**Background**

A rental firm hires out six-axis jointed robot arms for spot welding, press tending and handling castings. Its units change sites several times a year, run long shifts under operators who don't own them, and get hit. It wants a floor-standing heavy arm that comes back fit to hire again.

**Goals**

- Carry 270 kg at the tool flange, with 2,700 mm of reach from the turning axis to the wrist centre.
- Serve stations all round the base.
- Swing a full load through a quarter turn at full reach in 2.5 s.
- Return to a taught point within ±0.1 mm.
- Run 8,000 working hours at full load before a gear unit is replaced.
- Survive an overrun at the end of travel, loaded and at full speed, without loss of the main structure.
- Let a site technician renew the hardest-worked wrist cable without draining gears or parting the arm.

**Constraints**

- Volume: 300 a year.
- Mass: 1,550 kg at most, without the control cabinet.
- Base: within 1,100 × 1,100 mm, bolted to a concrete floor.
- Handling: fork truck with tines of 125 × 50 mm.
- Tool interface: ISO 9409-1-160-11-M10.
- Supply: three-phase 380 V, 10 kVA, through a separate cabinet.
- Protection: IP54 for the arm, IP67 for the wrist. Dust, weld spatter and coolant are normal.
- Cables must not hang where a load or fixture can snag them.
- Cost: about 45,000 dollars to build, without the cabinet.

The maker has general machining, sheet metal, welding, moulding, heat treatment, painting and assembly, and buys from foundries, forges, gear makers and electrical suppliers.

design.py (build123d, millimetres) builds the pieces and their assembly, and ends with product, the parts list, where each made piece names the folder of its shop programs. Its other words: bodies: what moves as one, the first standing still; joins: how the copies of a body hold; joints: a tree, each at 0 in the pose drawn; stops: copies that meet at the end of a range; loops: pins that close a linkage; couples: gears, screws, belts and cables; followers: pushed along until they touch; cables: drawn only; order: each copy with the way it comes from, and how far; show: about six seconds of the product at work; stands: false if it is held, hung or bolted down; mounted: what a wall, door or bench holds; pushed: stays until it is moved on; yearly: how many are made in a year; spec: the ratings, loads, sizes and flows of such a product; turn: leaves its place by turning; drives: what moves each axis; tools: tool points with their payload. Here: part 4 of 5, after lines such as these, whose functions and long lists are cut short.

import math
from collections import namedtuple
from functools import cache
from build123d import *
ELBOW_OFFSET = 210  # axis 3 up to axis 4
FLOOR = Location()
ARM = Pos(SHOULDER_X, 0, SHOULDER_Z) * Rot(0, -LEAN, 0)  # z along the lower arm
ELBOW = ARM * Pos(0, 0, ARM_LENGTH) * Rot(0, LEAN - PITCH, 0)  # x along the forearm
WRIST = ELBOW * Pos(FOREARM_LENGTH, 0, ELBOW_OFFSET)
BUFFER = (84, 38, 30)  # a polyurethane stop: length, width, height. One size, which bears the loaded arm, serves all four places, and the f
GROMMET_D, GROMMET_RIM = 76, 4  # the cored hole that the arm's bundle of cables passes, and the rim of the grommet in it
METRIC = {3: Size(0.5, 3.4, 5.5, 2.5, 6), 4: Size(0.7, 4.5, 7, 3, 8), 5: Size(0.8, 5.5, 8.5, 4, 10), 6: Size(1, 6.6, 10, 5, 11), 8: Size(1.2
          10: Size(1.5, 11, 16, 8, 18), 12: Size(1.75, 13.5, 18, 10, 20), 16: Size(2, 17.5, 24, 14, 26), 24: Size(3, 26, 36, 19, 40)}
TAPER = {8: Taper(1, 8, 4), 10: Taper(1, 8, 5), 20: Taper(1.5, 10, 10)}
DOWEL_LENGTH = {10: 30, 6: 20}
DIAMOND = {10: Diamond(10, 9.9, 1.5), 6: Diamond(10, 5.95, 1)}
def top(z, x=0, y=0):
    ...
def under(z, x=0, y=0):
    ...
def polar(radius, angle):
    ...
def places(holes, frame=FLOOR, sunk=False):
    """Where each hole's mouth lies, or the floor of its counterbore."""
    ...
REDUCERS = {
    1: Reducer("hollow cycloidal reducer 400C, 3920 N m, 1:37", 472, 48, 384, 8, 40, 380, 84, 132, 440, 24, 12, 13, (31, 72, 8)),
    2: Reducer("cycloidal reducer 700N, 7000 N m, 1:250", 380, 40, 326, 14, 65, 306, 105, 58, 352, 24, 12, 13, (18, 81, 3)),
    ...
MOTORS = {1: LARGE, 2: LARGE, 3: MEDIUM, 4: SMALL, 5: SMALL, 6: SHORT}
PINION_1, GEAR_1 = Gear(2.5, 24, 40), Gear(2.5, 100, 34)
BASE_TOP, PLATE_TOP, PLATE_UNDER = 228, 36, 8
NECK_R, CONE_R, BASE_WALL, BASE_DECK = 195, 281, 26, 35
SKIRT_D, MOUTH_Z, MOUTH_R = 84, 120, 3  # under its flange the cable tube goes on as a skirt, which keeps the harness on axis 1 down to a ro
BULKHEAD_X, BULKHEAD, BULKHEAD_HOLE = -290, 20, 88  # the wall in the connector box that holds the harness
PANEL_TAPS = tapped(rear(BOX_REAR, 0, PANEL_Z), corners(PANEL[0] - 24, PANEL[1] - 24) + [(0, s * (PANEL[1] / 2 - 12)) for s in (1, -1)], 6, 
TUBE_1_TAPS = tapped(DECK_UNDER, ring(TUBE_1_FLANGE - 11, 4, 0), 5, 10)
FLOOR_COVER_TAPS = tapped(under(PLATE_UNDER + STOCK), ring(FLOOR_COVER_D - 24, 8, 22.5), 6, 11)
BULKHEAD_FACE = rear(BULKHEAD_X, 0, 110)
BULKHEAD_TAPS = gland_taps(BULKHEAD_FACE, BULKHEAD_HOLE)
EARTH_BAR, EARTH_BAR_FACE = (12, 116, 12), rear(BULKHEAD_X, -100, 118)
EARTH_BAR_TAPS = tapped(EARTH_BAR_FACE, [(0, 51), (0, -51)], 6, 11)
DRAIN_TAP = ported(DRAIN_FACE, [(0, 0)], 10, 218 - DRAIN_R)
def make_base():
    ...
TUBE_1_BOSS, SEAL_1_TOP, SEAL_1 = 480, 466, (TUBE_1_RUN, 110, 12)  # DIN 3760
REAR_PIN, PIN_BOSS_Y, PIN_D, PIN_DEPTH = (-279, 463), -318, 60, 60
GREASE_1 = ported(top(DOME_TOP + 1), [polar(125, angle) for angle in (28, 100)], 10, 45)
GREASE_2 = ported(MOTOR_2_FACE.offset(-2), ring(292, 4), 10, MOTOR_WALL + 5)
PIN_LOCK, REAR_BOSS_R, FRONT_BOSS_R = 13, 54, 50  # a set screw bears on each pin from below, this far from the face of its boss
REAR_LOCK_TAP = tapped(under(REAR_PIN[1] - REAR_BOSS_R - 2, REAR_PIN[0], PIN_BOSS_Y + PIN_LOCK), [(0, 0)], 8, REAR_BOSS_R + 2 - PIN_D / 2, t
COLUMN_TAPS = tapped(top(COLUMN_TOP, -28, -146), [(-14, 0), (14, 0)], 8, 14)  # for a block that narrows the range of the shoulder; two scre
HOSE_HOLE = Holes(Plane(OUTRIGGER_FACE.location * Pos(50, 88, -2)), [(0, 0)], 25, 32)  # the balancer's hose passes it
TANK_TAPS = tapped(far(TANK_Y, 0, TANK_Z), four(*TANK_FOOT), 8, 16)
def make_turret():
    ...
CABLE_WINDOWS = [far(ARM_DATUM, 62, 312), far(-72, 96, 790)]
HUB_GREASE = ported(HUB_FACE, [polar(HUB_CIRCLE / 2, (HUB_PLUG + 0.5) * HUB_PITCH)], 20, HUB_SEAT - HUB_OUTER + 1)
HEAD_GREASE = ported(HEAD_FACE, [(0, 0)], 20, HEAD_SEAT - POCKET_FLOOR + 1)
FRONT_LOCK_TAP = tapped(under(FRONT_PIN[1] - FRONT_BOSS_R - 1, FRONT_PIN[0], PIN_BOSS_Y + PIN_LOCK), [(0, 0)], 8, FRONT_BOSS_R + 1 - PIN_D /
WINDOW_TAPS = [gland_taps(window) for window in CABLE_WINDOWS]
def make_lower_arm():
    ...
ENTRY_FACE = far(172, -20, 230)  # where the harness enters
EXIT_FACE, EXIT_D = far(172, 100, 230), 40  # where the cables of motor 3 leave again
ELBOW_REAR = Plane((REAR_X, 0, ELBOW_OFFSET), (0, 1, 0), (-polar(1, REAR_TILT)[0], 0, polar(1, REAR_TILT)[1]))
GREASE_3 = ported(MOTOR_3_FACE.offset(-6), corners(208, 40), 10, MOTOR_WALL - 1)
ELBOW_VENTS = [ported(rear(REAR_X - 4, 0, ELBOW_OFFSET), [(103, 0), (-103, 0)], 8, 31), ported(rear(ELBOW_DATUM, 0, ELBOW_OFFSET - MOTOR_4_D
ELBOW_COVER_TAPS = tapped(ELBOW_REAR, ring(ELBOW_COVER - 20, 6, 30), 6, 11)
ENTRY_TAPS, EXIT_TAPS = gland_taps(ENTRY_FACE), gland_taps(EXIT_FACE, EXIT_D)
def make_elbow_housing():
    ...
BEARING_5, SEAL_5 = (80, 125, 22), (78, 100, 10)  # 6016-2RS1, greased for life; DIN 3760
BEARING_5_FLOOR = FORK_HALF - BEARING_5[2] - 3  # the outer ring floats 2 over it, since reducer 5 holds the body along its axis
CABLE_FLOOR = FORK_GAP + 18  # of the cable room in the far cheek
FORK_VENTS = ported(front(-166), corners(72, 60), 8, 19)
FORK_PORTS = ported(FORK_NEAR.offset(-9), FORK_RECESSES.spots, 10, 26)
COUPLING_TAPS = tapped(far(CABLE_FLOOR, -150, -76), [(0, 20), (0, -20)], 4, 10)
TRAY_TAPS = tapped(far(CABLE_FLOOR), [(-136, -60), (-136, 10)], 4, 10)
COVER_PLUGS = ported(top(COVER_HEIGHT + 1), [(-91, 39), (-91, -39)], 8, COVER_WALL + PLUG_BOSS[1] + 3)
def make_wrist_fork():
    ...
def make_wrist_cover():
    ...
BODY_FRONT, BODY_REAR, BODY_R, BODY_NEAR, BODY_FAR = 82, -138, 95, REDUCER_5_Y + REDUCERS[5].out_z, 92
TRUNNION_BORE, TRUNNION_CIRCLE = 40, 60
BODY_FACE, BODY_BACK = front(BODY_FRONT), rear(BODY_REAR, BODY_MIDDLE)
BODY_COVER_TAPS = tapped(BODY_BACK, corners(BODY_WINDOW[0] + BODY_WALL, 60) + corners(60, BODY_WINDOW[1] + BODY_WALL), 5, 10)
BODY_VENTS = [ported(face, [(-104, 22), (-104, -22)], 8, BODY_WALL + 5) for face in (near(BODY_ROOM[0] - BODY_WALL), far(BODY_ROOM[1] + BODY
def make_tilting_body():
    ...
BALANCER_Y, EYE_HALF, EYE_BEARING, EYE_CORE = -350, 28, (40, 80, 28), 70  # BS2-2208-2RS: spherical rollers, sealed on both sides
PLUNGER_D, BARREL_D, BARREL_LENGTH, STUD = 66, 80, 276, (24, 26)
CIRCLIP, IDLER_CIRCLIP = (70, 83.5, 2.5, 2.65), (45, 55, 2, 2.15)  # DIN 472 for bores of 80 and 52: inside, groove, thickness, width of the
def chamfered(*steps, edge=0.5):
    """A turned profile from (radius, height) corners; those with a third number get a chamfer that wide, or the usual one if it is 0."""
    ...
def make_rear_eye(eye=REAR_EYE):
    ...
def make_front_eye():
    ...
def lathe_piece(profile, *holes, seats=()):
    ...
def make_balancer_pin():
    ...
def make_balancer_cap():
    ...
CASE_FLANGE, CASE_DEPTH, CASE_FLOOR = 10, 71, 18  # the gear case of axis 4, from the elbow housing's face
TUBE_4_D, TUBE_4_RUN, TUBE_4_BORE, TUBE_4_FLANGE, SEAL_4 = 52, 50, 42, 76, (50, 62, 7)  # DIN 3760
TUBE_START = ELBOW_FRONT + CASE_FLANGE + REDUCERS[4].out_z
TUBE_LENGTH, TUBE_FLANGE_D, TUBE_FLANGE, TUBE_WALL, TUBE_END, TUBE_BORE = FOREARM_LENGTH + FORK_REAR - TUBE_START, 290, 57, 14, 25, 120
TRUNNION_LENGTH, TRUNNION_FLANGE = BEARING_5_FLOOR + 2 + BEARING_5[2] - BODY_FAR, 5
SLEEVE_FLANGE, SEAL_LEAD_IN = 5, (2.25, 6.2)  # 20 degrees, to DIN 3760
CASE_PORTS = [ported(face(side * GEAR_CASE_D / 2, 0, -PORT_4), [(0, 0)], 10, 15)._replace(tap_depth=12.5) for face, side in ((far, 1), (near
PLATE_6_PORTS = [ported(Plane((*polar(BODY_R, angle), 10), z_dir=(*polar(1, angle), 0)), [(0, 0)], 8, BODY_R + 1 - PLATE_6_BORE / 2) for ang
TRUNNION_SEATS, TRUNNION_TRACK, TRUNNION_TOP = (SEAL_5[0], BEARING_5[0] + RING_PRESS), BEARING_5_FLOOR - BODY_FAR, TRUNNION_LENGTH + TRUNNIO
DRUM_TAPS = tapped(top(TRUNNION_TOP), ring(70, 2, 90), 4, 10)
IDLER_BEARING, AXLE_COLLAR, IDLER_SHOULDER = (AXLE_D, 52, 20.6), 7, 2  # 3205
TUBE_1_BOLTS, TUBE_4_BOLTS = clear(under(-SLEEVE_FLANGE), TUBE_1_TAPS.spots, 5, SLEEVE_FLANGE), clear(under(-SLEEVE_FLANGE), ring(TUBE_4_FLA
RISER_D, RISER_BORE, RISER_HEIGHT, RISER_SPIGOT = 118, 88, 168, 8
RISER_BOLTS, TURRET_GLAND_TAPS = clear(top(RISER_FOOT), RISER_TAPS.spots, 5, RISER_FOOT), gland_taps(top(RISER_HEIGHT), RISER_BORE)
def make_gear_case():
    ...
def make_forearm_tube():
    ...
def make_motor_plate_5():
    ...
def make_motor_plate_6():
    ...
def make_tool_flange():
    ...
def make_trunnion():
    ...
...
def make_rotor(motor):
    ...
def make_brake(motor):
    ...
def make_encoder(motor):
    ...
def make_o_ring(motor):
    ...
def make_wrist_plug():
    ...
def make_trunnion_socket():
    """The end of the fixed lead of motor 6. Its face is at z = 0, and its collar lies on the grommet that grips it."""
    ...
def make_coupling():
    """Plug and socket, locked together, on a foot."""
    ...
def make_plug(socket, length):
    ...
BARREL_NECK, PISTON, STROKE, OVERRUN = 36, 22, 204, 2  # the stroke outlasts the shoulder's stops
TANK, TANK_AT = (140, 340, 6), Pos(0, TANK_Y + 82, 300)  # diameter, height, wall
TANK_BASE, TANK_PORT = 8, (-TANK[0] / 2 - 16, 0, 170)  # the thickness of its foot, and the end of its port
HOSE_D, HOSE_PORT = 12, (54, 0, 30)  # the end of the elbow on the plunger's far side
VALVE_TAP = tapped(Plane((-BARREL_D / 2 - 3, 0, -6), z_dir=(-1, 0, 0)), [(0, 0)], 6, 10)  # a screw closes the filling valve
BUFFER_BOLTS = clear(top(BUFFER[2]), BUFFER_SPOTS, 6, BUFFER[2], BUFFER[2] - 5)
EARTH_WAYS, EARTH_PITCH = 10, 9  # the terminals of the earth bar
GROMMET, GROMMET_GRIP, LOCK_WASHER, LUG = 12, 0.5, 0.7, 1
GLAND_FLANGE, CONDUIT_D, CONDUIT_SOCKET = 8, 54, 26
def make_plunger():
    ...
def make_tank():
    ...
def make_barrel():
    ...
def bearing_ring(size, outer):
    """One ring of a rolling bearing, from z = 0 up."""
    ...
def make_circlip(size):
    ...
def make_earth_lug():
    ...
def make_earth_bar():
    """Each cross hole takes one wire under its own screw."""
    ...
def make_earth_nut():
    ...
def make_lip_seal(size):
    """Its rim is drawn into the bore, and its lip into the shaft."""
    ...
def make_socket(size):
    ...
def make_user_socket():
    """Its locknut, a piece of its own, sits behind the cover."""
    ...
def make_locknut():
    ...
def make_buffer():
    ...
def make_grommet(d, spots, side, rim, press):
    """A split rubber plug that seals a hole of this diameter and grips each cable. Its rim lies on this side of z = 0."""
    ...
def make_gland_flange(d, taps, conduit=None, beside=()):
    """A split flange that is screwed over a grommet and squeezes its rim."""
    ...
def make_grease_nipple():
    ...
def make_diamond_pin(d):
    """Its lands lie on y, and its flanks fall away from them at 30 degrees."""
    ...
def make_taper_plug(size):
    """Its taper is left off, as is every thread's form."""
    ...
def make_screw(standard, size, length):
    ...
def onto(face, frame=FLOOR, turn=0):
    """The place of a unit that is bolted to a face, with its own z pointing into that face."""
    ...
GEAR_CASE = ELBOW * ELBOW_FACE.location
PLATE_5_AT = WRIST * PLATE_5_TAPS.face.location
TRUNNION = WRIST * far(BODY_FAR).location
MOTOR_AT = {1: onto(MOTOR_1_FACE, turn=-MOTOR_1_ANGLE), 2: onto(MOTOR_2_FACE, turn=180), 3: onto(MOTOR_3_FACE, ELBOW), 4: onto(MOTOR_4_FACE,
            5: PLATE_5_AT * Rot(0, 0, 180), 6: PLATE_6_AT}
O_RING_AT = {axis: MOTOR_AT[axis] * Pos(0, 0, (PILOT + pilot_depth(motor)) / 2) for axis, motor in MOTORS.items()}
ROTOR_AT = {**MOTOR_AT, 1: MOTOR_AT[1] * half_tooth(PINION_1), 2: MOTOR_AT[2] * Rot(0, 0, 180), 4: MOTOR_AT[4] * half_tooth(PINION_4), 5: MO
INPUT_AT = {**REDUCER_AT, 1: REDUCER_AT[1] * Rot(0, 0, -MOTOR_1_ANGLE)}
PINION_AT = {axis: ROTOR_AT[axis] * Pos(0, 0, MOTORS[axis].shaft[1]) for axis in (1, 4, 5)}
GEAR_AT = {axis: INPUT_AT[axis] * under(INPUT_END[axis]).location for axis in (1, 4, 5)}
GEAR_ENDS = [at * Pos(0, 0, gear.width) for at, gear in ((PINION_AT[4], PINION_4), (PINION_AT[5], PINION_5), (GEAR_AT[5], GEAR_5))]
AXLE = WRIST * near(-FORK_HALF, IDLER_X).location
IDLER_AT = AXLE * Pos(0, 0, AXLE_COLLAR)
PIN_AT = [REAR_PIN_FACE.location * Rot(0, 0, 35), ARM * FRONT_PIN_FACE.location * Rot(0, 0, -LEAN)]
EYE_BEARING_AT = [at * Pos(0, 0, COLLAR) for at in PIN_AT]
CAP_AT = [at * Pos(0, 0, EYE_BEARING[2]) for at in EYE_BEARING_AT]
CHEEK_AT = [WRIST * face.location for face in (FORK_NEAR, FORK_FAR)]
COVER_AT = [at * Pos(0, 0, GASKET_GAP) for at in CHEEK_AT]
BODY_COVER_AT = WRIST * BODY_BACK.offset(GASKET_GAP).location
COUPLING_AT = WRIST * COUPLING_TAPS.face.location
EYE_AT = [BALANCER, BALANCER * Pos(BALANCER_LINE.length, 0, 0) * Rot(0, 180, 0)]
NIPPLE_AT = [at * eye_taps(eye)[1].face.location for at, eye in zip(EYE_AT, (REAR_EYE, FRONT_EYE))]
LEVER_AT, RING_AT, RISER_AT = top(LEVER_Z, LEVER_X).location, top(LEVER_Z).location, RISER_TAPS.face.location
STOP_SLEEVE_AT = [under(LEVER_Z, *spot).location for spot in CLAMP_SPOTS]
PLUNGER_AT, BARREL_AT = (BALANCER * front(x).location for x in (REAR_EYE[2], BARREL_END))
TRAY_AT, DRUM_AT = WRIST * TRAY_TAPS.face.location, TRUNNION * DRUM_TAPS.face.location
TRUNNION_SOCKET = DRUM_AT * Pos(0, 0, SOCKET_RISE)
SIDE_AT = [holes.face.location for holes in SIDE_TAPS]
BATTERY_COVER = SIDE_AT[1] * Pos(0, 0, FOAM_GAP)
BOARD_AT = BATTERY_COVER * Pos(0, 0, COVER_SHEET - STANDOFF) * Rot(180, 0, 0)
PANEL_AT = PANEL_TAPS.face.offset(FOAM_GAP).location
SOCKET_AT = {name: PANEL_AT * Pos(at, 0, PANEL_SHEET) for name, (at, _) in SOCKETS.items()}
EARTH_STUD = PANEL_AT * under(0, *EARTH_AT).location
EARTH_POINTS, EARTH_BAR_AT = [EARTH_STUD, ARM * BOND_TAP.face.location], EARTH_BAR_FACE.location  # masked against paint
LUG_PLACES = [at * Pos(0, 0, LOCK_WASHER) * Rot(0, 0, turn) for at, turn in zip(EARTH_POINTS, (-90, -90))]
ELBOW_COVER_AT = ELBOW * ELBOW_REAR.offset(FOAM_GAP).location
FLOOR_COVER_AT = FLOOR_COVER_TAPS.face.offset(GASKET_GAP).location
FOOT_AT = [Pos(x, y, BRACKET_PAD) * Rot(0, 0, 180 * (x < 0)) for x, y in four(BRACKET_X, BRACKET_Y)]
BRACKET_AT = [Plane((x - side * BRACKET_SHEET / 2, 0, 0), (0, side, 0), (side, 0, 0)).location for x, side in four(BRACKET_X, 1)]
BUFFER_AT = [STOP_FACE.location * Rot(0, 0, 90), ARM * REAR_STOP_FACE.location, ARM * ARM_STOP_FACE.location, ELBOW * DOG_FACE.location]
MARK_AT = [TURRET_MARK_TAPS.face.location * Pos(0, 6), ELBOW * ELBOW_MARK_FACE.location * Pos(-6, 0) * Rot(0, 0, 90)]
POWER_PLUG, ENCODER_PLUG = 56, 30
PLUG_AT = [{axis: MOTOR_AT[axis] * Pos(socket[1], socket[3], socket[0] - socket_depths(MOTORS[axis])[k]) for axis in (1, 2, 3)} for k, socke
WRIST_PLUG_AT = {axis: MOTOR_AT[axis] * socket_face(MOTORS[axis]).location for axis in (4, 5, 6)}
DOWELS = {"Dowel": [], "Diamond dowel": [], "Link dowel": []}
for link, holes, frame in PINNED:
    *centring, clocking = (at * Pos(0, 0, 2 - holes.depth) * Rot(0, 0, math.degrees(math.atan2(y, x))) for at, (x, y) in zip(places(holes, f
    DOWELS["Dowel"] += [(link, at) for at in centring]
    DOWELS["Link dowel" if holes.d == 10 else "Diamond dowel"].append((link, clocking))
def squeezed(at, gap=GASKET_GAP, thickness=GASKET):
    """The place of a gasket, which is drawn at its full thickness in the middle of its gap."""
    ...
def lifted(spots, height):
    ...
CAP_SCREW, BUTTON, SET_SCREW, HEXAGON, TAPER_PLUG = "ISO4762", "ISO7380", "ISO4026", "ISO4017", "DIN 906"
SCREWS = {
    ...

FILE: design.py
    "Elbow cover screw": (BUTTON, 6, 16, lifted(places(ELBOW_COVER_TAPS, ELBOW), FOAM_GAP + COVER_SHEET)),
    "Body cover screw": (BUTTON, 5, 12, lifted(places(BODY_COVER_TAPS, WRIST), GASKET_GAP + COVER_SHEET)),
    "Board screw": (CAP_SCREW, 3, 8, [BOARD_AT * Pos(x, y, BOARD[2]) for x, y in BOARD_HOLES]),
    "Buffer screw": (CAP_SCREW, 6, 14, [spot for at in BUFFER_AT for spot in places(BUFFER_BOLTS, at, True)]),
    "Mark screw": (CAP_SCREW, 4, 8, [at * Pos(x, y, MARK_SHEET) for at in MARK_AT for x, y in MARK_SPOTS]),
    "Sleeve 1 screw": (CAP_SCREW, 5, 12, lifted(places(TUBE_1_TAPS), SLEEVE_FLANGE)),
    "Riser screw": (CAP_SCREW, 5, 16, places(RISER_BOLTS, RISER_AT)),
    "Sleeve 4 screw": (CAP_SCREW, 4, 12, places(TUBE_4_BOLTS, TUBE_4_AT)),
    "Coupling screw": (CAP_SCREW, 4, 12, lifted(places(COUPLING_TAPS, WRIST), 4)),
    "Tray screw": (CAP_SCREW, 4, 10, lifted(places(TRAY_TAPS, WRIST), MOULD_WALL)),
    "Drum screw": (CAP_SCREW, 4, 10, lifted(places(DRUM_TAPS, TRUNNION), MOULD_WALL)),
    "Lever screw": (CAP_SCREW, 16, 60, lifted([LEVER_AT], BUSH_LENGTH + BUSH_FLANGE)),
    "Stop screw": (HEXAGON, 12, 100, lifted(STOP_SLEEVE_AT, STOP_FLANGE[1])),  # class 10.9
    "Column screw": (CAP_SCREW, 8, 10, places(COLUMN_TAPS)),
    "Tank screw": (CAP_SCREW, 8, 20, lifted(places(TANK_TAPS), TANK_BASE)),
    "Valve screw": (CAP_SCREW, 6, 8, places(VALVE_TAP, BARREL_AT)),
    "Earth bar screw": (CAP_SCREW, 6, 20, lifted(places(EARTH_BAR_TAPS), EARTH_BAR[2])),
    "Bond screw": (CAP_SCREW, 6, 10, lifted(LUG_PLACES[1:], LUG)),
    "Pin screw": (SET_SCREW, 8, 20, [at * Pos(0, 0, 20 - boss + PIN_D / 2) for at, boss in zip(places(REAR_LOCK_TAP) + places(FRONT_LOCK_TAP, ARM), (REAR_BOSS_R + 2, FRONT_BOSS_R + 1))])}

PLUGS = {name: (sets[0].tap, [at for frame in frames for holes in sets for at in places(holes, frame)]) for name, sets, frames in (
    ("Drain plug", [DRAIN_TAP], [FLOOR]), ("Gear case plug", CASE_PORTS, [GEAR_CASE]), ("Motor plate plug", PLATE_6_PORTS, [PLATE_6_AT]), ("Turret plug", [GREASE_1, GREASE_2], [FLOOR]),
    ("Arm plug", [HUB_GREASE, HEAD_GREASE], [ARM]), ("Elbow plug", [GREASE_3], [ELBOW]), ("Elbow vent plug", ELBOW_VENTS, [ELBOW]), ("Fork plug", [FORK_VENTS], [WRIST]),
    ("Cheek plug", [FORK_PORTS], [WRIST]), ("Body plug", BODY_VENTS, [WRIST]), ("Cover plug", [COVER_PLUGS], COVER_AT))}
SCREWS.update({name: (TAPER_PLUG, size, TAPER[size].length, lifted(spots, -0.5)) for name, (size, spots) in PLUGS.items()})


def screwed(name):
    standard, size, length, spots = SCREWS[name]
    return [at * (make_taper_plug(size) if standard == TAPER_PLUG else make_screw(standard, size, length)) for at in spots]


# ---------------------------------------------------------------- harness
# Each cable keeps its place in the bundle. Those for elbow and wrist lie in a ring that a conduit takes; the earth wire is strapped to its outside, and those of motors 1 and 2 run beside it as far as the turret.
CABLE_D = {**{f"P{axis}": 14 if axis < 4 else 9 for axis in MOTORS}, "U": 11, **{f"E{axis}": 6 for axis in MOTORS}, "G": 5, "B": 3, "W": LEAD_D, "V": LEAD_D}
ARM_LAY = {name: polar(15, angle) for name, angle in zip(("P3", "E3", "P4", "E4", "P5", "E5", "P6", "E6", "U"), (0, 46, 82, 119, 155, 191, 228, 264, 304))}
LAY = {**ARM_LAY, "P1": (-9, 39), "P2": (9, 39), "E1": (-27, 23), "E2": (27, 23), "G": (31, 14)}
CONDUIT_AT = (0, -14)  # from axis 1
BASE_LAY = {name: (x + CONDUIT_AT[0], y + CONDUIT_AT[1]) for name, (x, y) in LAY.items()}
# In the bend under the cable tube a loose braided sleeve gathers them round the axis, 48 across, and guards them at the tube's mouth. The sleeve is not drawn.
BEND_LAY = {"P1": (-7, 15), "P2": (7, 15), "P3": (15, -7), "P4": (0, -1), "P5": (-9, -5), "P6": (-9, -17), "U": (6, -17),
            "E1": (-19, 6), "E2": (19, 7), "E3": (9, 2), "E4": (-7, 3), "E5": (-15, -11), "E6": (-2, -20), "G": (21, 1)}
BEND_R = 80  # of that bend, in the middle of the bundle
WRIST_LAY = {"P5": (9, 0), "P6": (-9, 0), "E5": (0, 10), "E6": (0, -10)}
PAIR_LAY = {f"{kind}{axis}": (x, 0) for kind, x in (("P", 4), ("E", -7)) for axis in MOTORS}
SOCKET_LAY = {**{f"P{axis}": (3, 28 * (axis - 2)) for axis in (1, 2, 3)}, **{f"P{axis}": (3, 20 * (axis - 5)) for axis in (4, 5, 6)}, **{f"E{axis}": (7 * (-1) ** axis, 13 * axis - 45) for axis in MOTORS}}
ALONG_X, ALONG_Y = (1, 0, 0), (0, 1, 0)

# A grommet's z runs with the cables, away from the base; side: which way its rim looks. A flange is screwed over it into the taps, which lie in the frame. The two without one are drawn tight in their bores. press: by how much, all round.
Grommet = namedtuple("Grommet", "body piece at d lay side flange taps frame press", defaults=(None, None, FLOOR, 1))
GROMMETS = {"Base grommet": Grommet("base", "Base", onto(BULKHEAD_FACE, turn=-90), BULKHEAD_HOLE, {**BASE_LAY, "B": (-32, -4)}, -1, "Base flange-1", BULKHEAD_TAPS),
            "Turret grommet": Grommet("turret", "Cable riser", RISER_AT * TURRET_GLAND_TAPS.face.location, RISER_BORE, BASE_LAY, 1, "Turret flange-1", TURRET_GLAND_TAPS, RISER_AT),
            "Lower grommet": Grommet("lower arm", "Lower arm", onto(CABLE_WINDOWS[0], ARM), GROMMET_D, ARM_LAY, -1, "Conduit flange-1", WINDOW_TAPS[0], ARM),
            "Upper grommet": Grommet("lower arm", "Lower arm", ARM * CABLE_WINDOWS[1].location, GROMMET_D, ARM_LAY, 1, "Conduit flange-2", WINDOW_TAPS[1], ARM),
            "Cable entry": Grommet("elbow", "Elbow housing", onto(ENTRY_FACE, ELBOW, -90), GROMMET_D, ARM_LAY, -1, "Conduit flange-3", ENTRY_TAPS, ELBOW),
            "Cable exit": Grommet("elbow", "Elbow housing", ELBOW * EXIT_FACE.location, EXIT_D, {"P3": (4, 0), "E3": (-9, 0)}, 1, "Exit flange-1", EXIT_TAPS, ELBOW),
            "Wrist grommet": Grommet("forearm", "Forearm tube", FOREARM_TUBE * Pos(0, 0, TUBE_LENGTH), TUBE_BORE, WRIST_LAY, 1, press=1.5),
            "Trunnion grommet": Grommet("tilt", "Trunnion", DRUM_AT * Pos(0, 0, -SOCKET_COLLAR), TRUNNION_BORE, {"socket": (0, 0)}, 1, press=0.9)}
FLANGE_AT = {name: grommet.frame * grommet.taps.face.location for name, grommet in GROMMETS.items() if grommet.flange}
GLAND_SCREWS = [(name, at) for name in FLANGE_AT for at in lifted(places(GROMMETS[name].taps, GROMMETS[name].frame), GLAND_FLANGE)]
SCREWS["Gland screw"] = (CAP_SCREW, 5, 16, [at for _, at in GLAND_SCREWS])


def cable_holes(lay):
    return [(*spot, CABLE_D.get(cable, SOCKET_D)) for cable, spot in lay.items()]


def grommet_at(name):
    grommet = GROMMETS[name]
    return grommet.at * make_grommet(grommet.d, cable_holes(grommet.lay), grommet.side, GROMMET_RIM * bool(grommet.flange), grommet.press)


def station(body, frame, at, way, across=ALONG_Y, lay=LAY):
    """A place that a bundle passes: gives each cable's point there."""
    ahead = Vector(way).normalized()
    plane = Plane(frame * Plane(at, Vector(across) - ahead * ahead.dot(Vector(across)), ahead).location)
    return lambda name: [body, plane.from_local_coords(Vector(lay.get(name, (0, 0)))), plane.z_dir]


def alone(body, frame, at, way):
    return station(body, frame, at, way, across=(0.3, 0.5, 0.8), lay={})


def through(name, before, behind):
    grommet = GROMMETS[name]
    return [station(grommet.body, grommet.at, (0, 0, z), (0, 0, 1), ALONG_X, grommet.lay) for z in (-before, behind)]


def into_plug(body, kind, axis):
    at, length = PLUG_AT[kind][axis], (POWER_PLUG, ENCODER_PLUG)[kind]
    return [alone(body, at, (0, 0, length + 14), (0, 0, -1)), alone(body, at, (0, 0, length), (0, 0, -1))]


def into_motor(body, axis):
    return station(body, WRIST_PLUG_AT[axis], (WRIST_PLUG[0], 0, WRIST_PLUG[1] / 2), (-1, 0, 0), lay=PAIR_LAY)


# The bundle is held on both sides of each joint. At axis 1 it hangs plumb from the riser's grommet to the cable tube's mouth, and twists over these 0.52 m; nothing grips it in the slack bend
# below, which feeds the outer cables as they wind up. It twists over 0.8 m at axis 4, and lies in a loop of conduit at axes 2 and 3.
ROBOT_CABLE = "torsion-rated robot cable, PUR sheath, +/-360 degrees a metre"
SOCKET_END = GLAND_FLANGE + CONDUIT_SOCKET
BASE_BEND = [station("base", Pos(-BEND_R, 0, MOUTH_Z) * Rot(0, angle, 0), (BEND_R, 0, 0), (0, 0, 1), ALONG_X, BEND_LAY) for angle in (90, 60, 30, 0)]
THROUGH_BASE = [*through("Base grommet", 20, 30), *BASE_BEND, *through("Turret grommet", GROMMET, SOCKET_END)]
SHOULDER_LOOP = [station("lower arm", ARM, (-150, 110, 610), (0.15, 1, 0.25), (1, -0.2, 0.1)), station("lower arm", ARM, (0, 320, 440), (0.5, -0.15, -1), (1, -0.2, 0.5))]
THROUGH_ARM = [*SHOULDER_LOOP, *through("Lower grommet", SOCKET_END, 36), station("lower arm", ARM, (84, -200, 520), (0.05, -0.1, 1), ALONG_X), *through("Upper grommet", 84, SOCKET_END)]
ELBOW_LOOP = [station("elbow", ELBOW, (-225, 385, -60), (0.25, 0.7, 0.65), ALONG_X), station("elbow", ELBOW, (-115, 435, 130), (0.55, -0.35, 0.75), (1, 0, -0.7))]
TO_ELBOW = [*THROUGH_ARM, *ELBOW_LOOP, *through("Cable entry", SOCKET_END, 44)]
TO_WRIST = [*TO_ELBOW, station("elbow", ELBOW, (80, 20, ELBOW_OFFSET + 12), (1, -0.4, -0.1), lay=WRIST_LAY), station("elbow", ELBOW, (195, 0, ELBOW_OFFSET), ALONG_X, lay=WRIST_LAY),
            station("forearm", ELBOW, (TUBE_START + 20, 0, ELBOW_OFFSET), ALONG_X, lay=WRIST_LAY), *through("Wrist grommet", 24, 20)]
TO_COUPLING = [station("forearm", WRIST, (-370, 70, -36), (1, 0.9, -0.4), (0, 0, 1), PAIR_LAY), station("forearm", COUPLING_AT, (COUPLING_ENDS[0], 0, COUPLING_HEIGHT), ALONG_X, lay=PAIR_LAY)]
COIL_END = math.degrees(math.atan2(LEAD_BEND, WRIST_PLUG[0]))
COIL_ANGLES = [90 - 90 * k for k in range(4 * COIL_TURNS)] + [COIL_END - 360 * COIL_TURNS]
COIL_FOOT, COIL_TOP = MOULD_WALL + LEAD_D / 2, BODY_FAR + TRUNNION_TOP + LEAD_Z - CABLE_FLOOR
COIL = [alone("forearm", TRAY_AT, (*polar(COIL_R, angle), COIL_FOOT + (COIL_TOP - COIL_FOOT) * (90 - angle) / (90 - COIL_ANGLES[-1])), (*polar(1, angle - 90), 0)) for angle in COIL_ANGLES[:-1]]
IN_DRUM = [alone("tilt", DRUM_AT * Pos(WRIST_PLUG[0], LEAD_BEND, LEAD_Z), (*polar(LEAD_BEND, angle), 0), (*polar(1, angle - 90), 0)) for angle in (COIL_END, 0, -45, -90)]
COILED_LEAD = [alone("forearm", COUPLING_AT, (COUPLING_ENDS[1], 0, COUPLING_HEIGHT), ALONG_X), *COIL, *IN_DRUM]
FIXED_LEAD = [alone("tilt", TRUNNION_SOCKET, (0, 0, -SOCKET_RISE - SOCKET_LENGTH), (0, 0, -1)), alone("tilt", WRIST, (0, 88, 0), (0, -1, 0)),
              *[alone("tilt", WRIST, (x, 57, 0), (-1, 0, 0)) for x in (-31, -92)], into_motor("tilt", 6)]
GAS_HOSE = [alone("plunger", PLUNGER_AT, HOSE_PORT, (0, 0, 1)), *[alone("turret", HOSE_HOLE.face.location, (0, 0, z), (0, 0, -1)) for z in (4, -30)], alone("turret", FLOOR, (-200, -95, 515), (-1, 0.4, 0)),
            alone("turret", FLOOR, (-300, 10, 495), (-0.1, 1, 0)), alone("turret", FLOOR, (-225, 230, 480), (0.6, 0.8, 0)), alone("turret", TANK_AT, TANK_PORT, ALONG_X)]


def socket_of(name):
    return SOCKET_AT["Signal socket" if name == "U" else "Encoder socket" if name[0] == "E" else "Power socket" if int(name[1]) < 4 else "Wrist socket"]


def to_earth_bar(way):
    """The last bend of an earth wire, into one terminal of the bar."""
    along = EARTH_PITCH * (way - (EARTH_WAYS - 1) / 2)
    return [alone("base", EARTH_BAR_AT, (28, along, 28), (0, 0, -1)), alone("base", EARTH_BAR_AT, (EARTH_BAR[0] / 2, along, EARTH_BAR[2] / 2), (-1, 0, 0))]


def earth_wires():
    """Each with its diameter: from the earth cores of P1 to P6, from the frames of the two power sockets, and from the stud on the plate."""
    starts = [*[(4 if axis < 4 else 3, alone("base", socket_of(f"P{axis}"), (-11, SOCKET_LAY[f"P{axis}"][1], -18), (0, 0, -1))) for axis in MOTORS],
              *[(5, alone("base", SOCKET_AT[name], (0, SOCKETS[name][1].cut[1] / 2 - 5, -18), (0, 0, -1))) for name in ("Power socket", "Wrist socket")]]
    wires = [(d, [start]) for d, start in starts] + [(5, [alone("base", LUG_PLACES[0], (18, 0, 3), ALONG_X), alone("base", EARTH_STUD, (0, -40, 26), (0, 0, 1))])]
    return [(d, [place("") for place in (*stations, *to_earth_bar(way))]) for way, (d, stations) in enumerate(wires)]


def conduit(start, loop, end, centre=(0, 0)):
    """From the floor of the socket on one grommet's flange, along a loop, to that on another's."""
    out = [alone(GROMMETS[start].body, FLANGE_AT[start], (*centre, z), (0, 0, 1)) for z in (GLAND_FLANGE, SOCKET_END)]
    back = [alone(GROMMETS[end].body, FLANGE_AT[end], (0, 0, z), (0, 0, -1)) for z in (SOCKET_END, GLAND_FLANGE)]
    return [place("") for place in (*out, *loop, *back)]


def route(name):
    """Every point of one cable, from its socket in the base to its motor or coupling. G runs from the earth bar to the lower arm, B from the encoder socket to the battery board, W from the coupling to
    the trunnion, and V on from there to motor 6."""
    last = EARTH_PITCH * (EARTH_WAYS - 1) / 2
    from_bar = [alone("base", EARTH_BAR_AT, at, way) for at, way in (((EARTH_BAR[0] / 2, last, EARTH_BAR[2] / 2), ALONG_X), ((28, last, 28), (0, 0, 1)), ((62, last - 6, 60), (1, -0.3, 0)))]
    others = {"G": [*from_bar, *THROUGH_BASE, *SHOULDER_LOOP, alone("lower arm", ARM, (108, 10, 372), (0.6, -1, -0.5)), alone("lower arm", LUG_PLACES[1], (18, 0, 3), (-1, 0, 0))],
              "B": [alone("base", SOCKET_AT["Encoder socket"], (0, -41, -18), (0, 0, -1)), *through("Base grommet", 20, 30), alone("base", FLOOR, (-150, 66, 150), (1, 0.8, 0)),
                    alone("base", FLOOR, (-70, 140, 120), (1, 1, 0)), alone("base", BOARD_AT, (0, 26, 8), (0, 0, -1))],
              "W": COILED_LEAD, "V": FIXED_LEAD}
    if name in others:
        return [place(name) for place in others[name]]
    kind, axis = int(name[0] == "E"), int(name[1:] or 0)
    aside = 22 * kind
    ends = {1: lambda: [alone("turret", FLOOR, (-60, 100 - aside, 780 + aside), (-1, 1, 0.1)), alone("turret", FLOOR, (-190, 160, 650 + 3 * aside), (-1, 0.2 - kind / 2, -1 + kind / 2)),
                        *([] if kind else [alone("turret", FLOOR, (-300, 120, 555), (-1, -1, 0))]), *into_plug("turret", kind, 1)],
            2: lambda: [alone("turret", FLOOR, (90, 30 - aside, 760), (1, 0.15, 0)), alone("turret", FLOOR, (160 + aside, 60, 700), (0.1, 0.5 + kind, -1)), *into_plug("turret", kind, 2)],
            3: lambda: [*TO_ELBOW, alone("elbow", ELBOW, (40, 72 + aside, 260), ALONG_X), *through("Cable exit", 40, 14), alone("elbow", ELBOW, (150 - aside, 250 + aside, 185), (0.6, 0, -0.8)),
                        *([alone("elbow", ELBOW, (150, 255, 70), (0, 0, -1))] if kind else [alone("elbow", ELBOW, (192, 126, 52), (0, -0.2, -1))]), *into_plug("elbow", kind, 3)],
            4: lambda: [*TO_ELBOW, into_motor("elbow", 4)],
            5: lambda: [*TO_WRIST, into_motor("forearm", 5)],
            6: lambda: [*TO_WRIST, *TO_COUPLING],
            0: lambda: [*TO_ELBOW, alone("elbow", ELBOW_COVER_AT, (0, 0, COVER_SHEET - 14), (0, 0, 1))]}
    start = station("base", socket_of(name), (0, 0, -18), (0, 0, -1), ALONG_X, SOCKET_LAY)
    return [place(name) for place in (start, *THROUGH_BASE, *ends[axis]())]


if __name__ == "__main__":
    stators, rotors, brakes, encoders = ({motor: make(motor) for motor in set(MOTORS.values())} for make in (make_motor, make_rotor, make_brake, make_encoder))
    bracket, bracket_foot, side_gasket, wrist_gasket, wrist_cover = make_fork_bracket(), make_bracket_foot(), make_side_gasket(), make_wrist_gasket(), make_wrist_cover()
    pin, cap, gear_washer, buffer, mark = make_balancer_pin(), make_balancer_cap(), make_gear_washer(), make_buffer(), make_zero_mark()
    stop_sleeve = make_stop_sleeve()
    power_plug, encoder_plug, socket = make_plug(POWER_SOCKET, POWER_PLUG), make_plug(ENCODER_SOCKET, ENCODER_PLUG), make_socket(SIZE_16B)
    eye_inner, eye_outer, nipple = bearing_ring(EYE_BEARING, False), bearing_ring(EYE_BEARING, True), make_grease_nipple()
    conduit_flange = make_gland_flange(GROMMET_D, ENTRY_TAPS, (0, 0))
    turret_flange = make_gland_flange(RISER_BORE, TURRET_GLAND_TAPS, CONDUIT_AT, cable_holes({name: spot for name, spot in BASE_LAY.items() if name not in ARM_LAY}))
    dowel, diamond_dowel, link_dowel = lathe_piece(chamfered((0, 0), (3, 0, 0), (3, DOWEL_LENGTH[6], 0), (0, DOWEL_LENGTH[6]))), make_diamond_pin(6), make_diamond_pin(10)
    standoff = lathe_piece([(1.5, 0), (2.1, 0), (2.1, STANDOFF), (1.5, STANDOFF)])
    lock_washer, lug, wrist_plug = lathe_piece([(3.2, 0), (5.5, 0), (5.5, LOCK_WASHER), (3.2, LOCK_WASHER)]), make_earth_lug(), make_wrist_plug()
    assembly = Compound(children=[
        FLOOR * make_base(),  # Base-1
        *[at * bracket for at in BRACKET_AT],  # Fork bracket
        *[at * bracket_foot for at in FOOT_AT],  # Bracket foot
        *[squeezed(at, FOAM_GAP, FOAM) * side_gasket for at in SIDE_AT],  # Side gasket
        SIDE_AT[0] * Pos(0, 0, FOAM_GAP) * make_side_cover(),  # Side cover-1
        BATTERY_COVER * make_battery_cover(),  # Battery cover-1
        *[BATTERY_COVER * Pos(x, y, COVER_SHEET) * Rot(180, 0, 0) * standoff for x, y in BOARD_HOLES],  # Standoff
        BOARD_AT * make_battery_board(),  # Battery board-1
        squeezed(PANEL_TAPS.face.location, FOAM_GAP, FOAM) * make_connector_gasket(),  # Connector gasket-1
        PANEL_AT * make_connector_plate(),  # Connector plate-1
        SOCKET_AT["Power socket"] * make_socket(SIZE_24B),  # Power socket-1
        SOCKET_AT["Wrist socket"] * socket,  # Wrist socket-1
        SOCKET_AT["Encoder socket"] * socket,  # Encoder socket-1
        SOCKET_AT["Signal socket"] * socket,  # Signal socket-1
        EARTH_BAR_AT * make_earth_bar(),  # Earth bar-1
        *[at * lock_washer for at in EARTH_POINTS],  # Lock washer
        *[at * lug for at in LUG_PLACES],  # Earth lug
        LUG_PLACES[0] * Pos(0, 0, LUG) * make_earth_nut(),  # Earth nut-1
        squeezed(FLOOR_COVER_TAPS.face.location) * make_floor_gasket(),  # Floor gasket-1
        FLOOR_COVER_AT * make_floor_cover(),  # Floor cover-1
        grommet_at("Base grommet"),  # Base grommet-1
        FLANGE_AT["Base grommet"] * make_gland_flange(BULKHEAD_HOLE, BULKHEAD_TAPS),  # Base flange-1
        LEVER_AT * make_stop_lever(),  # Stop lever-1
        LEVER_AT * make_lever_bush(),  # Lever bush-1
        RING_AT * make_stop_ring(),  # Stop ring-1
        *[at * stop_sleeve for at in STOP_SLEEVE_AT],  # Stop sleeve
        top(BASE_TOP - BASE_DECK).location * make_cable_tube_1(),  # Cable tube 1-1
        FLOOR * make_turret(),  # Turret-1
        under(SEAL_1_TOP).location * make_lip_seal(SEAL_1),  # Lip seal 1-1
        RISER_AT * make_cable_riser(),  # Cable riser-1
        grommet_at("Turret grommet"),  # Turret grommet-1
        FLANGE_AT["Turret grommet"] * turret_flange,  # Turret flange-1
        GEAR_AT[1] * make_centre_gear_1(),  # Centre gear 1-1
        PINION_AT[1] * make_pinion_1(),  # Pinion 1-1
        PINION_AT[1] * Pos(0, 0, PINION_1.width) * make_pinion_washer(),  # Pinion washer-1
        ARM * make_lower_arm(),  # Lower arm-1
        grommet_at("Lower grommet"),  # Lower grommet-1
        grommet_at("Upper grommet"),  # Upper grommet-1
        *[FLANGE_AT[name] * conduit_flange for name in ("Lower grommet", "Upper grommet", "Cable entry")],  # Conduit flange
        *[at * pin for at in PIN_AT],  # Balancer pin
        *[at * eye_inner for at in EYE_BEARING_AT],  # Eye inner ring
        *[at * eye_outer for at in EYE_BEARING_AT],  # Eye outer ring

        *[at * make_circlip(CIRCLIP) for at in CAP_AT],  # Circlip
        *[at * cap for at in CAP_AT],  # Balancer cap
        EYE_AT[0] * make_rear_eye(),  # Rear eye-1
        EYE_AT[1] * make_front_eye(),  # Front eye-1
        *[at * nipple for at in NIPPLE_AT],  # Grease nipple
        PLUNGER_AT * make_plunger(),  # Gas spring plunger-1
        BARREL_AT * make_barrel(),  # Gas spring barrel-1
        TANK_AT * make_tank(),  # Nitrogen tank-1
        ELBOW * make_elbow_housing(),  # Elbow housing-1
        squeezed(ELBOW * ELBOW_REAR.location, FOAM_GAP, FOAM) * make_elbow_gasket(),  # Elbow gasket-1
        ELBOW_COVER_AT * make_elbow_cover(),  # Elbow cover-1
        ELBOW_COVER_AT * Pos(0, 0, COVER_SHEET) * make_user_socket(),  # User socket-1
        ELBOW_COVER_AT * Pos(0, 0, -4) * make_locknut(),  # Locknut-1
        grommet_at("Cable entry"),  # Cable entry-1
        grommet_at("Cable exit"),  # Cable exit-1
        FLANGE_AT["Cable exit"] * make_gland_flange(EXIT_D, EXIT_TAPS),  # Exit flange-1
        GEAR_CASE * make_gear_case(),  # Gear case-1
        GEAR_CASE * Pos(0, 0, CASE_FLOOR - CASE_DEPTH - SEAL_4[2]) * make_lip_seal(SEAL_4),  # Lip seal 4-1
        GEAR_AT[4] * make_centre_gear_4(),  # Centre gear 4-1
        PINION_AT[4] * make_pinion_4(),  # Pinion 4-1
        *[at * gear_washer for at in GEAR_ENDS],  # Gear washer
        TUBE_4_AT * make_cable_tube_4(),  # Cable tube 4-1
        FOREARM_TUBE * make_forearm_tube(),  # Forearm tube-1
        grommet_at("Wrist grommet"),  # Wrist grommet-1
        WRIST * make_wrist_fork(),  # Wrist fork-1
        *[squeezed(at) * wrist_gasket for at in CHEEK_AT],  # Wrist gasket
        *[at * wrist_cover for at in COVER_AT],  # Wrist cover
        PLATE_5_AT * make_motor_plate_5(),  # Motor plate 5-1
        PINION_AT[5] * make_pinion_5(),  # Pinion 5-1
        AXLE * make_idler_axle(),  # Idler axle-1
        IDLER_AT * bearing_ring(IDLER_BEARING, False),  # Idler inner ring-1
        IDLER_AT * bearing_ring(IDLER_BEARING, True),  # Idler outer ring-1
        IDLER_AT * Pos(0, 0, IDLER_HUB[1] - IDLER_SHOULDER) * make_idler_5(),  # Idler 5-1
        IDLER_AT * Pos(0, 0, IDLER_BEARING[2]) * make_circlip(IDLER_CIRCLIP),  # Idler circlip-1
        IDLER_AT * Pos(0, 0, IDLER_BEARING[2]) * make_axle_washer(),  # Axle washer-1
        GEAR_AT[5] * make_wheel_5(),  # Wheel 5-1
        WRIST * make_tilting_body(),  # Tilting body-1
        squeezed(WRIST * BODY_BACK.location) * make_body_gasket(),  # Body gasket-1
        BODY_COVER_AT * make_body_cover(),  # Body cover-1
        *[at * dowel for _, at in DOWELS["Dowel"]],  # Dowel
        *[at * diamond_dowel for _, at in DOWELS["Diamond dowel"]],  # Diamond dowel
        *[at * link_dowel for _, at in DOWELS["Link dowel"]],  # Link dowel
        TRUNNION * make_trunnion(),  # Trunnion-1
        grommet_at("Trunnion grommet"),  # Trunnion grommet-1
        TRUNNION_SOCKET * make_trunnion_socket(),  # Trunnion socket-1
        TRAY_AT * make_cable_tray(),  # Cable tray-1
        DRUM_AT * make_cable_drum(),  # Cable drum-1
        COUPLING_AT * make_coupling(),  # Wrist coupling-1
        TRUNNION * Pos(0, 0, TRUNNION_LENGTH - BEARING_5[2]) * bearing_ring(BEARING_5, False),  # Trunnion inner ring-1
        TRUNNION * Pos(0, 0, TRUNNION_LENGTH - BEARING_5[2]) * bearing_ring(BEARING_5, True),  # Trunnion outer ring-1
        TRUNNION * Pos(0, 0, BEARING_5_FLOOR - BODY_FAR - SEAL_5[2] - 1) * make_lip_seal(SEAL_5),  # Lip seal 5-1
        PLATE_6_AT * make_motor_plate_6(),  # Motor plate 6-1
        TOOL * make_tool_flange(),  # Tool flange-1
        *[at * buffer for at in BUFFER_AT],  # Buffer
        *[at * mark for at in MARK_AT],  # Zero mark
        *[at * power_plug for at in PLUG_AT[0].values()],  # Power plug
        *[at * encoder_plug for at in PLUG_AT[1].values()],  # Encoder plug
        *[at * wrist_plug for at in (*WRIST_PLUG_AT.values(), TRUNNION_SOCKET)],  # Wrist plug
        REDUCER_AT[1] * make_reducer_case(1),  # Reducer 1 case-1
        REDUCER_AT[1] * make_reducer_o_ring(1),  # Reducer 1 O-ring-1
        REDUCER_AT[1] * make_reducer_carrier(1),  # Reducer 1 carrier-1
        INPUT_AT[1] * make_reducer_input(1),  # Reducer 1 input-1
        MOTOR_AT[1] * stators[MOTORS[1]],  # Motor 1 stator-1
        ROTOR_AT[1] * rotors[MOTORS[1]],  # Motor 1 rotor-1
        MOTOR_AT[1] * brakes[MOTORS[1]],  # Motor 1 brake-1
        MOTOR_AT[1] * encoders[MOTORS[1]],  # Motor 1 encoder-1
        O_RING_AT[1] * make_o_ring(MOTORS[1]),  # Motor 1 O-ring-1
        REDUCER_AT[2] * make_reducer_case(2),  # Reducer 2 case-1
        REDUCER_AT[2] * make_reducer_o_ring(2),  # Reducer 2 O-ring-1
        REDUCER_AT[2] * make_reducer_carrier(2),  # Reducer 2 carrier-1
        INPUT_AT[2] * make_input_gear(2),  # Reducer 2 input-1
        MOTOR_AT[2] * stators[MOTORS[2]],  # Motor 2 stator-1
        ROTOR_AT[2] * rotors[MOTORS[2]],  # Motor 2 rotor-1
        MOTOR_AT[2] * brakes[MOTORS[2]],  # Motor 2 brake-1
        MOTOR_AT[2] * encoders[MOTORS[2]],  # Motor 2 encoder-1
        O_RING_AT[2] * make_o_ring(MOTORS[2]),  # Motor 2 O-ring-1
        REDUCER_AT[3] * make_reducer_case(3),  # Reducer 3 case-1
        REDUCER_AT[3] * make_reducer_o_ring(3),  # Reducer 3 O-ring-1
        REDUCER_AT[3] * make_reducer_carrier(3),  # Reducer 3 carrier-1
        INPUT_AT[3] * make_input_gear(3),  # Reducer 3 input-1
        MOTOR_AT[3] * stators[MOTORS[3]],  # Motor 3 stator-1
        ROTOR_AT[3] * rotors[MOTORS[3]],  # Motor 3 rotor-1
        MOTOR_AT[3] * brakes[MOTORS[3]],  # Motor 3 brake-1
        MOTOR_AT[3] * encoders[MOTORS[3]],  # Motor 3 encoder-1
        O_RING_AT[3] * make_o_ring(MOTORS[3]),  # Motor 3 O-ring-1
        REDUCER_AT[4] * make_reducer_case(4),  # Reducer 4 case-1
        REDUCER_AT[4] * make_reducer_o_ring(4),  # Reducer 4 O-ring-1
        REDUCER_AT[4] * make_reducer_carrier(4),  # Reducer 4 carrier-1
        INPUT_AT[4] * make_reducer_input(4),  # Reducer 4 input-1
        MOTOR_AT[4] * stators[MOTORS[4]],  # Motor 4 stator-1
        ROTOR_AT[4] * rotors[MOTORS[4]],  # Motor 4 rotor-1
        MOTOR_AT[4] * brakes[MOTORS[4]],  # Motor 4 brake-1
        MOTOR_AT[4] * encoders[MOTORS[4]],  # Motor 4 encoder-1
        O_RING_AT[4] * make_o_ring(MOTORS[4]),  # Motor 4 O-ring-1
        REDUCER_AT[5] * make_reducer_case(5),  # Reducer 5 case-1
        REDUCER_AT[5] * make_reducer_o_ring(5),  # Reducer 5 O-ring-1
        REDUCER_AT[5] * make_reducer_carrier(5),  # Reducer 5 carrier-1
        INPUT_AT[5] * make_reducer_input(5),  # Reducer 5 input-1
        MOTOR_AT[5] * stators[MOTORS[5]],  # Motor 5 stator-1
        ROTOR_AT[5] * rotors[MOTORS[5]],  # Motor 5 rotor-1
        MOTOR_AT[5] * brakes[MOTORS[5]],  # Motor 5 brake-1
        MOTOR_AT[5] * encoders[MOTORS[5]],  # Motor 5 encoder-1
        O_RING_AT[5] * make_o_ring(MOTORS[5]),  # Motor 5 O-ring-1
        REDUCER_AT[6] * make_reducer_case(6),  # Reducer 6 case-1
        REDUCER_AT[6] * make_reducer_o_ring(6),  # Reducer 6 O-ring-1
        REDUCER_AT[6] * make_reducer_carrier(6),  # Reducer 6 carrier-1
        INPUT_AT[6] * make_input_gear(6),  # Reducer 6 input-1
        MOTOR_AT[6] * stators[MOTORS[6]],  # Motor 6 stator-1
        ROTOR_AT[6] * rotors[MOTORS[6]],  # Motor 6 rotor-1
        MOTOR_AT[6] * brakes[MOTORS[6]],  # Motor 6 brake-1
        MOTOR_AT[6] * encoders[MOTORS[6]],  # Motor 6 encoder-1
        O_RING_AT[6] * make_o_ring(MOTORS[6]),  # Motor 6 O-ring-1
        *screwed("Base screw"),  # Base screw
        *screwed("Case 1 screw"),  # Case 1 screw
        *screwed("Case 2 screw"),  # Case 2 screw
        *screwed("Case 3 screw"),  # Case 3 screw
        *screwed("Case 4 screw"),  # Case 4 screw
        *screwed("Case 5 screw"),  # Case 5 screw
        *screwed("Case 6 screw"),  # Case 6 screw
        *screwed("Short case 6 screw"),  # Short case 6 screw
        *screwed("Motor 1 screw"),  # Motor 1 screw
        *screwed("Motor 2 screw"),  # Motor 2 screw
        *screwed("Motor 3 screw"),  # Motor 3 screw
        *screwed("Motor 4 screw"),  # Motor 4 screw
        *screwed("Motor 5 screw"),  # Motor 5 screw
        *screwed("Motor 6 screw"),  # Motor 6 screw
        *screwed("Input 2 screw"),  # Input 2 screw
        *screwed("Input 3 screw"),  # Input 3 screw
        *screwed("Input 6 screw"),  # Input 6 screw
        *screwed("Gear 1 screw"),  # Gear 1 screw
        *screwed("Gear 4 screw"),  # Gear 4 screw
        *screwed("Pinion screw"),  # Pinion screw
        *screwed("Shaft screw"),  # Shaft screw
        *screwed("Axle screw"),  # Axle screw
        *screwed("Hub screw"),  # Hub screw
        *screwed("Outer head screw"),  # Outer head screw
        *screwed("Inner head screw"),  # Inner head screw
        *screwed("Tube screw"),  # Tube screw
        *screwed("Fork screw"),  # Fork screw
        *screwed("Plate screw"),  # Plate screw
        *screwed("Carrier screw"),  # Carrier screw
        *screwed("Trunnion screw"),  # Trunnion screw
        *screwed("Flange screw"),  # Flange screw
        *screwed("Near cover screw"),  # Near cover screw
        *screwed("Far cover screw"),  # Far cover screw
        *screwed("Cap screw"),  # Cap screw
        *screwed("Bracket screw"),  # Bracket screw
        *screwed("Side screw"),  # Side screw
        *screwed("Panel screw"),  # Panel screw
        *screwed("Socket screw"),  # Socket screw
        *screwed("Floor screw"),  # Floor screw
        *screwed("Earth screw"),  # Earth screw
        *screwed("Elbow cover screw"),  # Elbow cover screw
        *screwed("Board screw"),  # Board screw
        *screwed("Buffer screw"),  # Buffer screw
        *screwed("Mark screw"),  # Mark screw
        *screwed("Sleeve 1 screw"),  # Sleeve 1 screw
        *screwed("Riser screw"),  # Riser screw
        *screwed("Sleeve 4 screw"),  # Sleeve 4 screw
        *screwed("Body cover screw"),  # Body cover screw
        *screwed("Gland screw"),  # Gland screw
        *screwed("Coupling screw"),  # Coupling screw
        *screwed("Lever screw"),  # Lever screw
        *screwed("Stop screw"),  # Stop screw
        *screwed("Tray screw"),  # Tray screw
        *screwed("Drum screw"),  # Drum screw
        *screwed("Column screw"),  # Column screw
        *screwed("Tank screw"),  # Tank screw
        *screwed("Valve screw"),  # Valve screw
        *screwed("Earth bar screw"),  # Earth bar screw
        *screwed("Bond screw"),  # Bond screw
        *screwed("Pin screw"),  # Pin screw
        *screwed("Drain plug"),  # Drain plug
        *screwed("Gear case plug"),  # Gear case plug
        *screwed("Motor plate plug"),  # Motor plate plug
        *screwed("Turret plug"),  # Turret plug
        *screwed("Arm plug"),  # Arm plug
        *screwed("Elbow plug"),  # Elbow plug
        *screwed("Elbow vent plug"),  # Elbow vent plug
        *screwed("Fork plug"),  # Fork plug
        *screwed("Cheek plug"),  # Cheek plug
        *screwed("Body plug"),  # Body plug
        *screwed("Cover plug"),  # Cover plug
    ])

RED, DARK, STEEL = "#c8081e paint", "#2b3640 paint", "steel"
IRON, CAST_ALUMINIUM, SHEET = "ductile iron", "aluminium A356", "mild steel S235"
MADE = {
    (IRON, RED): ["Base", "Turret", "Lower arm", "Elbow housing", "Forearm tube", "Tilting body", "Rear eye", "Front eye"],
    (CAST_ALUMINIUM, RED): ["Wrist fork", "Wrist cover", "Gear case"],
    (SHEET, RED): ["Floor cover", "Body cover", "Side cover", "Battery cover", "Connector plate", "Elbow cover", "Zero mark"],
    ("structural steel S355", RED): ["Fork bracket", "Bracket foot", "Stop lever", "Stop ring"],
    ("steel C45", RED): ["Balancer cap", "Motor plate 6"],
    ("aluminium 6061-T6", "aluminium"): ["Motor plate 5"],
    ("steel C45", "blackened steel"): ["Lever bush"],
    ("alloy steel 42CrMo4", STEEL): ["Pinion 1", "Centre gear 1", "Pinion 4", "Centre gear 4", "Pinion 5", "Idler 5", "Wheel 5", "Balancer pin", "Trunnion", "Idler axle", "Cable tube 1", "Cable tube 4"],
    ("alloy steel 42CrMo4", "blackened steel"): ["Tool flange", "Stop sleeve"],
    ("PA6", "black plastic"): ["Cable tray", "Cable drum"],
    ("structural steel S355", STEEL): ["Pinion washer", "Gear washer", "Axle washer"],
    ("rubber NBR", "black rubber"): ["Floor gasket", "Wrist gasket", "Body gasket"],
    ("foam", "black rubber"): ["Side gasket", "Connector gasket", "Elbow gasket"],
    ("FR4", "green plastic"): ["Battery board"],
    ("aluminium 6061-T6", RED): ["Cable riser"]}
PAINTED = ("Case 4", "Hub", "Outer head", "Inner head", "Near cover", "Far cover", "Cap", "Bracket", "Side", "Tube", "Elbow cover", "Mark", "Buffer", "Case 6", "Short case 6", "Stop", "Column", "Valve")  # screws that are sprayed with the robot


def threads(*sets):
    return [{"male": False, "d": holes.tap, "pitch": holes.pitch or METRIC[holes.tap].pitch, "from": at.position, "to": (at * Pos(0, 0, -holes.tap_depth)).position} for holes in sets if holes.tap for at in places(holes)]


def thread(male, d, pitch, z0, z1, x=0, y=0):
    return {"male": male, "d": d, "pitch": pitch, "from": [x, y, z0], "to": [x, y, z1]}


def bought(name, finish, grams, material="steel", **more):
    return {"bought": name, "finish": finish, "material": material, "grams": round(grams, 1), **more}


def drive_pieces(axis):
    unit, motor = REDUCERS[axis], MOTORS[axis]
    sockets = [thread(True, size, 1, d - depth, d - depth + 8, out, aside) for (d, out, size, aside), depth in zip((POWER_SOCKET, ENCODER_SOCKET), socket_depths(motor)) if axis < 4]
    return {f"Reducer {axis} case": bought(unit.name, RED if axis != 5 else STEEL, 1000 * unit.kg[0]),
            f"Reducer {axis} O-ring": bought(unit.name, "black rubber", 6, "rubber NBR"),
            f"Reducer {axis} carrier": bought(unit.name, RED if axis in (1, 4, 6) else STEEL, 1000 * unit.kg[1], threads=threads(*carrier_holes(axis))),
            f"Reducer {axis} input": bought(unit.name, STEEL, 1000 * unit.kg[2], threads=threads(*input_taps(axis))),
            f"Motor {axis} stator": bought(motor.name, DARK, 620 * motor.kg, threads=sockets),
            f"Motor {axis} rotor": bought(motor.name, STEEL, 250 * motor.kg, threads=threads(shaft_tap(motor))),
            f"Motor {axis} brake": bought(motor.name, "blackened steel", 115 * motor.kg),
            f"Motor {axis} encoder": bought(motor.name, "black plastic", 15 * motor.kg),
            f"Motor {axis} O-ring": {"bought": "ORING {}x{}".format(*motor.o_ring)}}


GAS_SPRING = f"nitrogen gas spring for a tank, plunger {PLUNGER_D}, 40 kN at 117 bar, 160 bar at most, stroke {STROKE + OVERRUN}, studs M24, with filling valve"
pieces = {
    **{name: {"folder": name.lower().replace(" ", "_"), "material": material, "finish": finish} for (material, finish), names in MADE.items() for name in names},
    **{name: {"bought": f"{standard} M{size}x{length}", "finish": RED if name.removesuffix(" screw") in PAINTED else "blackened steel"} for name, (standard, size, length, _) in SCREWS.items() if name not in PLUGS},
    **{name: bought(f"taper plug {TAPER_PLUG} M{size} x {TAPER[size].pitch}", "blackened steel", size ** 2 * TAPER[size].length / 190, threads=[thread(True, size, TAPER[size].pitch, 0, -TAPER[size].length)])
       for name, (size, _) in PLUGS.items()},
    **{name: piece for axis in MOTORS for name, piece in drive_pieces(axis).items()},
    "Gas spring plunger": bought(GAS_SPRING, DARK, 4600, threads=[thread(True, STUD[0], 3, 0, -STUD[1])]),
    "Gas spring barrel": bought(GAS_SPRING, DARK, 3300, threads=[thread(True, STUD[0], 3, 0, STUD[1]), *threads(VALVE_TAP)]),
    "Nitrogen tank": bought("nitrogen compensation tank 4 l, 160 bar, on a foot, with bursting disc", DARK, 9500),
    **{f"{name} {side} ring": bought(kind, STEEL, grams * share) for side, share in (("inner", 0.35), ("outer", 0.65)) for name, kind, grams in (
        ("Eye", "sealed spherical roller bearing BS2-2208-2RS, 40 x 80 x 28", 570), ("Idler", "double-row angular contact ball bearing 3205, 25 x 52 x 20.6", 180),
        ("Trunnion", "sealed ball bearing 6016-2RS1, 80 x 125 x 22", 890))},
    **{f"Lip seal {axis}": bought("radial shaft seal DIN 3760 {} x {} x {}".format(*size), "#5a3a28 rubber", size[0] * 0.6, "rubber FKM") for axis, size in ((1, SEAL_1), (4, SEAL_4), (5, SEAL_5))},
    # These four housings are sold with a flat gasket, IP65, which is drawn as part of their flange.
    "Power socket": bought("heavy-duty connector size 24 B, five modules of 2 poles 70 A 1000 V for motors 1 to 3, one of 6 poles 16 A for their brakes", "aluminium", 560, "aluminium"),
    "Wrist socket": bought("heavy-duty connector size 16 B, three modules of 3 poles 40 A 690 V for motors 4 to 6, one of 6 poles 16 A for their brakes", "aluminium", 420, "aluminium"),
    "Encoder socket": bought("heavy-duty connector size 16 B, 40 poles 10 A, encoders", "aluminium", 380, "aluminium"),
    "Signal socket": bought("heavy-duty connector size 16 B, 40 poles 10 A, user signals", "aluminium", 380, "aluminium"),
    "User socket": bought("circular socket, 32 poles, thread M25", "nickel", 70, "brass", threads=[thread(True, USER_SOCKET_D, 1.5, 0, -14)]),
    "Locknut": bought("locknut M25 x 1.5", "nickel", 10, "brass", threads=[thread(False, USER_SOCKET_D, 1.5, 0, 4)]),
    "Power plug": bought("keyed motor power plug 6 poles, 70 A 630 V", DARK, 160, "zinc", threads=[thread(False, POWER_SOCKET[2], 1, 0, 8)]),
    "Encoder plug": bought("keyed encoder plug M12, 8 poles", DARK, 25, "zinc", threads=[thread(False, ENCODER_SOCKET[2], 1, 0, 8)]),
    "Buffer": bought("polyurethane stop buffer {} x {} x {} on a steel plate".format(*BUFFER), "#a80818 plastic", 180, "TPU"),
    "Wrist plug": bought("keyed angled motor plug for power, brake and encoder, 20 A 630 V, IP67", "black plastic", 45, "PA6"),
    "Trunnion socket": bought("keyed cable socket for power, brake and encoder, 20 A 630 V, IP67", "black plastic", 30, "PA6"),
    "Wrist coupling": bought("keyed in-line coupling M23 on a foot, for power, brake and encoder, 20 A 630 V, IP67", "nickel", 190, "zinc"),
    **{name: bought(f"split {'cable entry grommet' if grommet.flange else 'expanding cable seal'} {grommet.d}, {len(grommet.lay)}-way", "black rubber", grommet.d ** 2 / 80, "rubber EPDM") for name, grommet in GROMMETS.items()},
    **{name: bought(f"split gland flange {d}{socket}", "black plastic", d, "PA6") for name, d, socket in (
        ("Base flange", BULKHEAD_HOLE, ""), ("Exit flange", EXIT_D, ""), ("Turret flange", RISER_BORE, " with a socket for conduit NW48"), ("Conduit flange", GROMMET_D, " with a socket for conduit NW48"))},
    "Grease nipple": bought("grease nipple DIN 71412 A M6", "zinc steel", 4, threads=[thread(True, 6, 1, 0, -5.5)]),
    "Idler circlip": bought("circlip DIN 472 52 x 2", "blackened steel", 9, "spring steel", flexible=True),
    "Circlip": bought("circlip DIN 472 80 x 2.5", "blackened steel", 22, "spring steel", flexible=True),
    "Lock washer": bought("serrated lock washer DIN 6798 A 6.4", "zinc steel", 0.3),
    "Earth lug": bought("earth ring terminal M6, 6 mm2", "tin", 3, "copper"),
    "Earth bar": bought(f"earth bar, {EARTH_WAYS} screw terminals for 1.5 to 16 mm2", "brass", 120, "brass"),
    "Earth nut": {"bought": "ISO4032 M6"},
    "Dowel": {"bought": "ISO2338 6x20"},
    **{name: bought(f"diamond locating pin {d} p6 x {DOWEL_LENGTH[d]}, head {DIAMOND[d].head}, hardened and ground", STEEL, grams) for name, d, grams in (("Diamond dowel", 6, 3.4), ("Link dowel", 10, 13))},
    "Standoff": {"bought": f"STANDOFF M3x{STANDOFF}"}}


def named(*names):
    """Every copy of a set of screws, or the only copy of another piece."""
    return [copy for name in names for copy in ([name] if name.rpartition("-")[2].isdigit() else [f"{name}-{k + 1}" for k in range(len(SCREWS[name][3]) if name in SCREWS else 1)])]


def numbered(name, *numbers):
    return [f"{name}-{k}" for k in numbers]


def fixed_half(axis):
    """What stays on the link that carries an axis's motor."""
    return [f"Motor {axis} {part}" for part in ("stator", "brake", "encoder", "O-ring", "screw")] + [f"Reducer {axis} case", f"Reducer {axis} O-ring", f"Case {axis} screw"]


def way(at, local=(0, 0, 1)):
    return (at * Pos(local)).position - at.position


def put(names, at=None, travel=0, side=1):
    """One step of the assembly: the pieces come in along the z axis of a place, from its + or - side."""
    return {"put": [copy for name in names for copy in ([name] if name[0] == "@" else named(name))], **({"from": way(at) * side, "travel": travel} if at else {})}

def tighten(name, travel=0, numbers=None):
    """The steps that drive a set of screws in, one for each direction."""
    length, spots, steps = SCREWS[name][2], SCREWS[name][3], {}
    for k in numbers or range(1, len(spots) + 1):
        steps.setdefault(tuple(round(v, 3) for v in way(spots[k - 1])), put([], spots[k - 1], travel or length + 60))["put"].append(f"{name}-{k}")
    return list(steps.values())


def group(name, steps, at, travel, side=1):
    return [{"group": name, "steps": steps}, put([f"@{name}"], at, travel, side)]


def reducer(axis):
    return [f"Reducer {axis} {part}" for part in ("case", "O-ring", "carrier", *["input"] * (axis not in DRAW_BOLTS))]


def motor(axis):
    return [f"Motor {axis} {part}" for part in ("stator", "rotor", "brake", "encoder")]


def o_ring(axis, travel=30):
    return put([f"Motor {axis} O-ring"], MOTOR_AT[axis], travel, -1)


def plugged(axis):
    return put([f"Wrist plug-{axis - 3}"], WRIST_PLUG_AT[axis], 40)
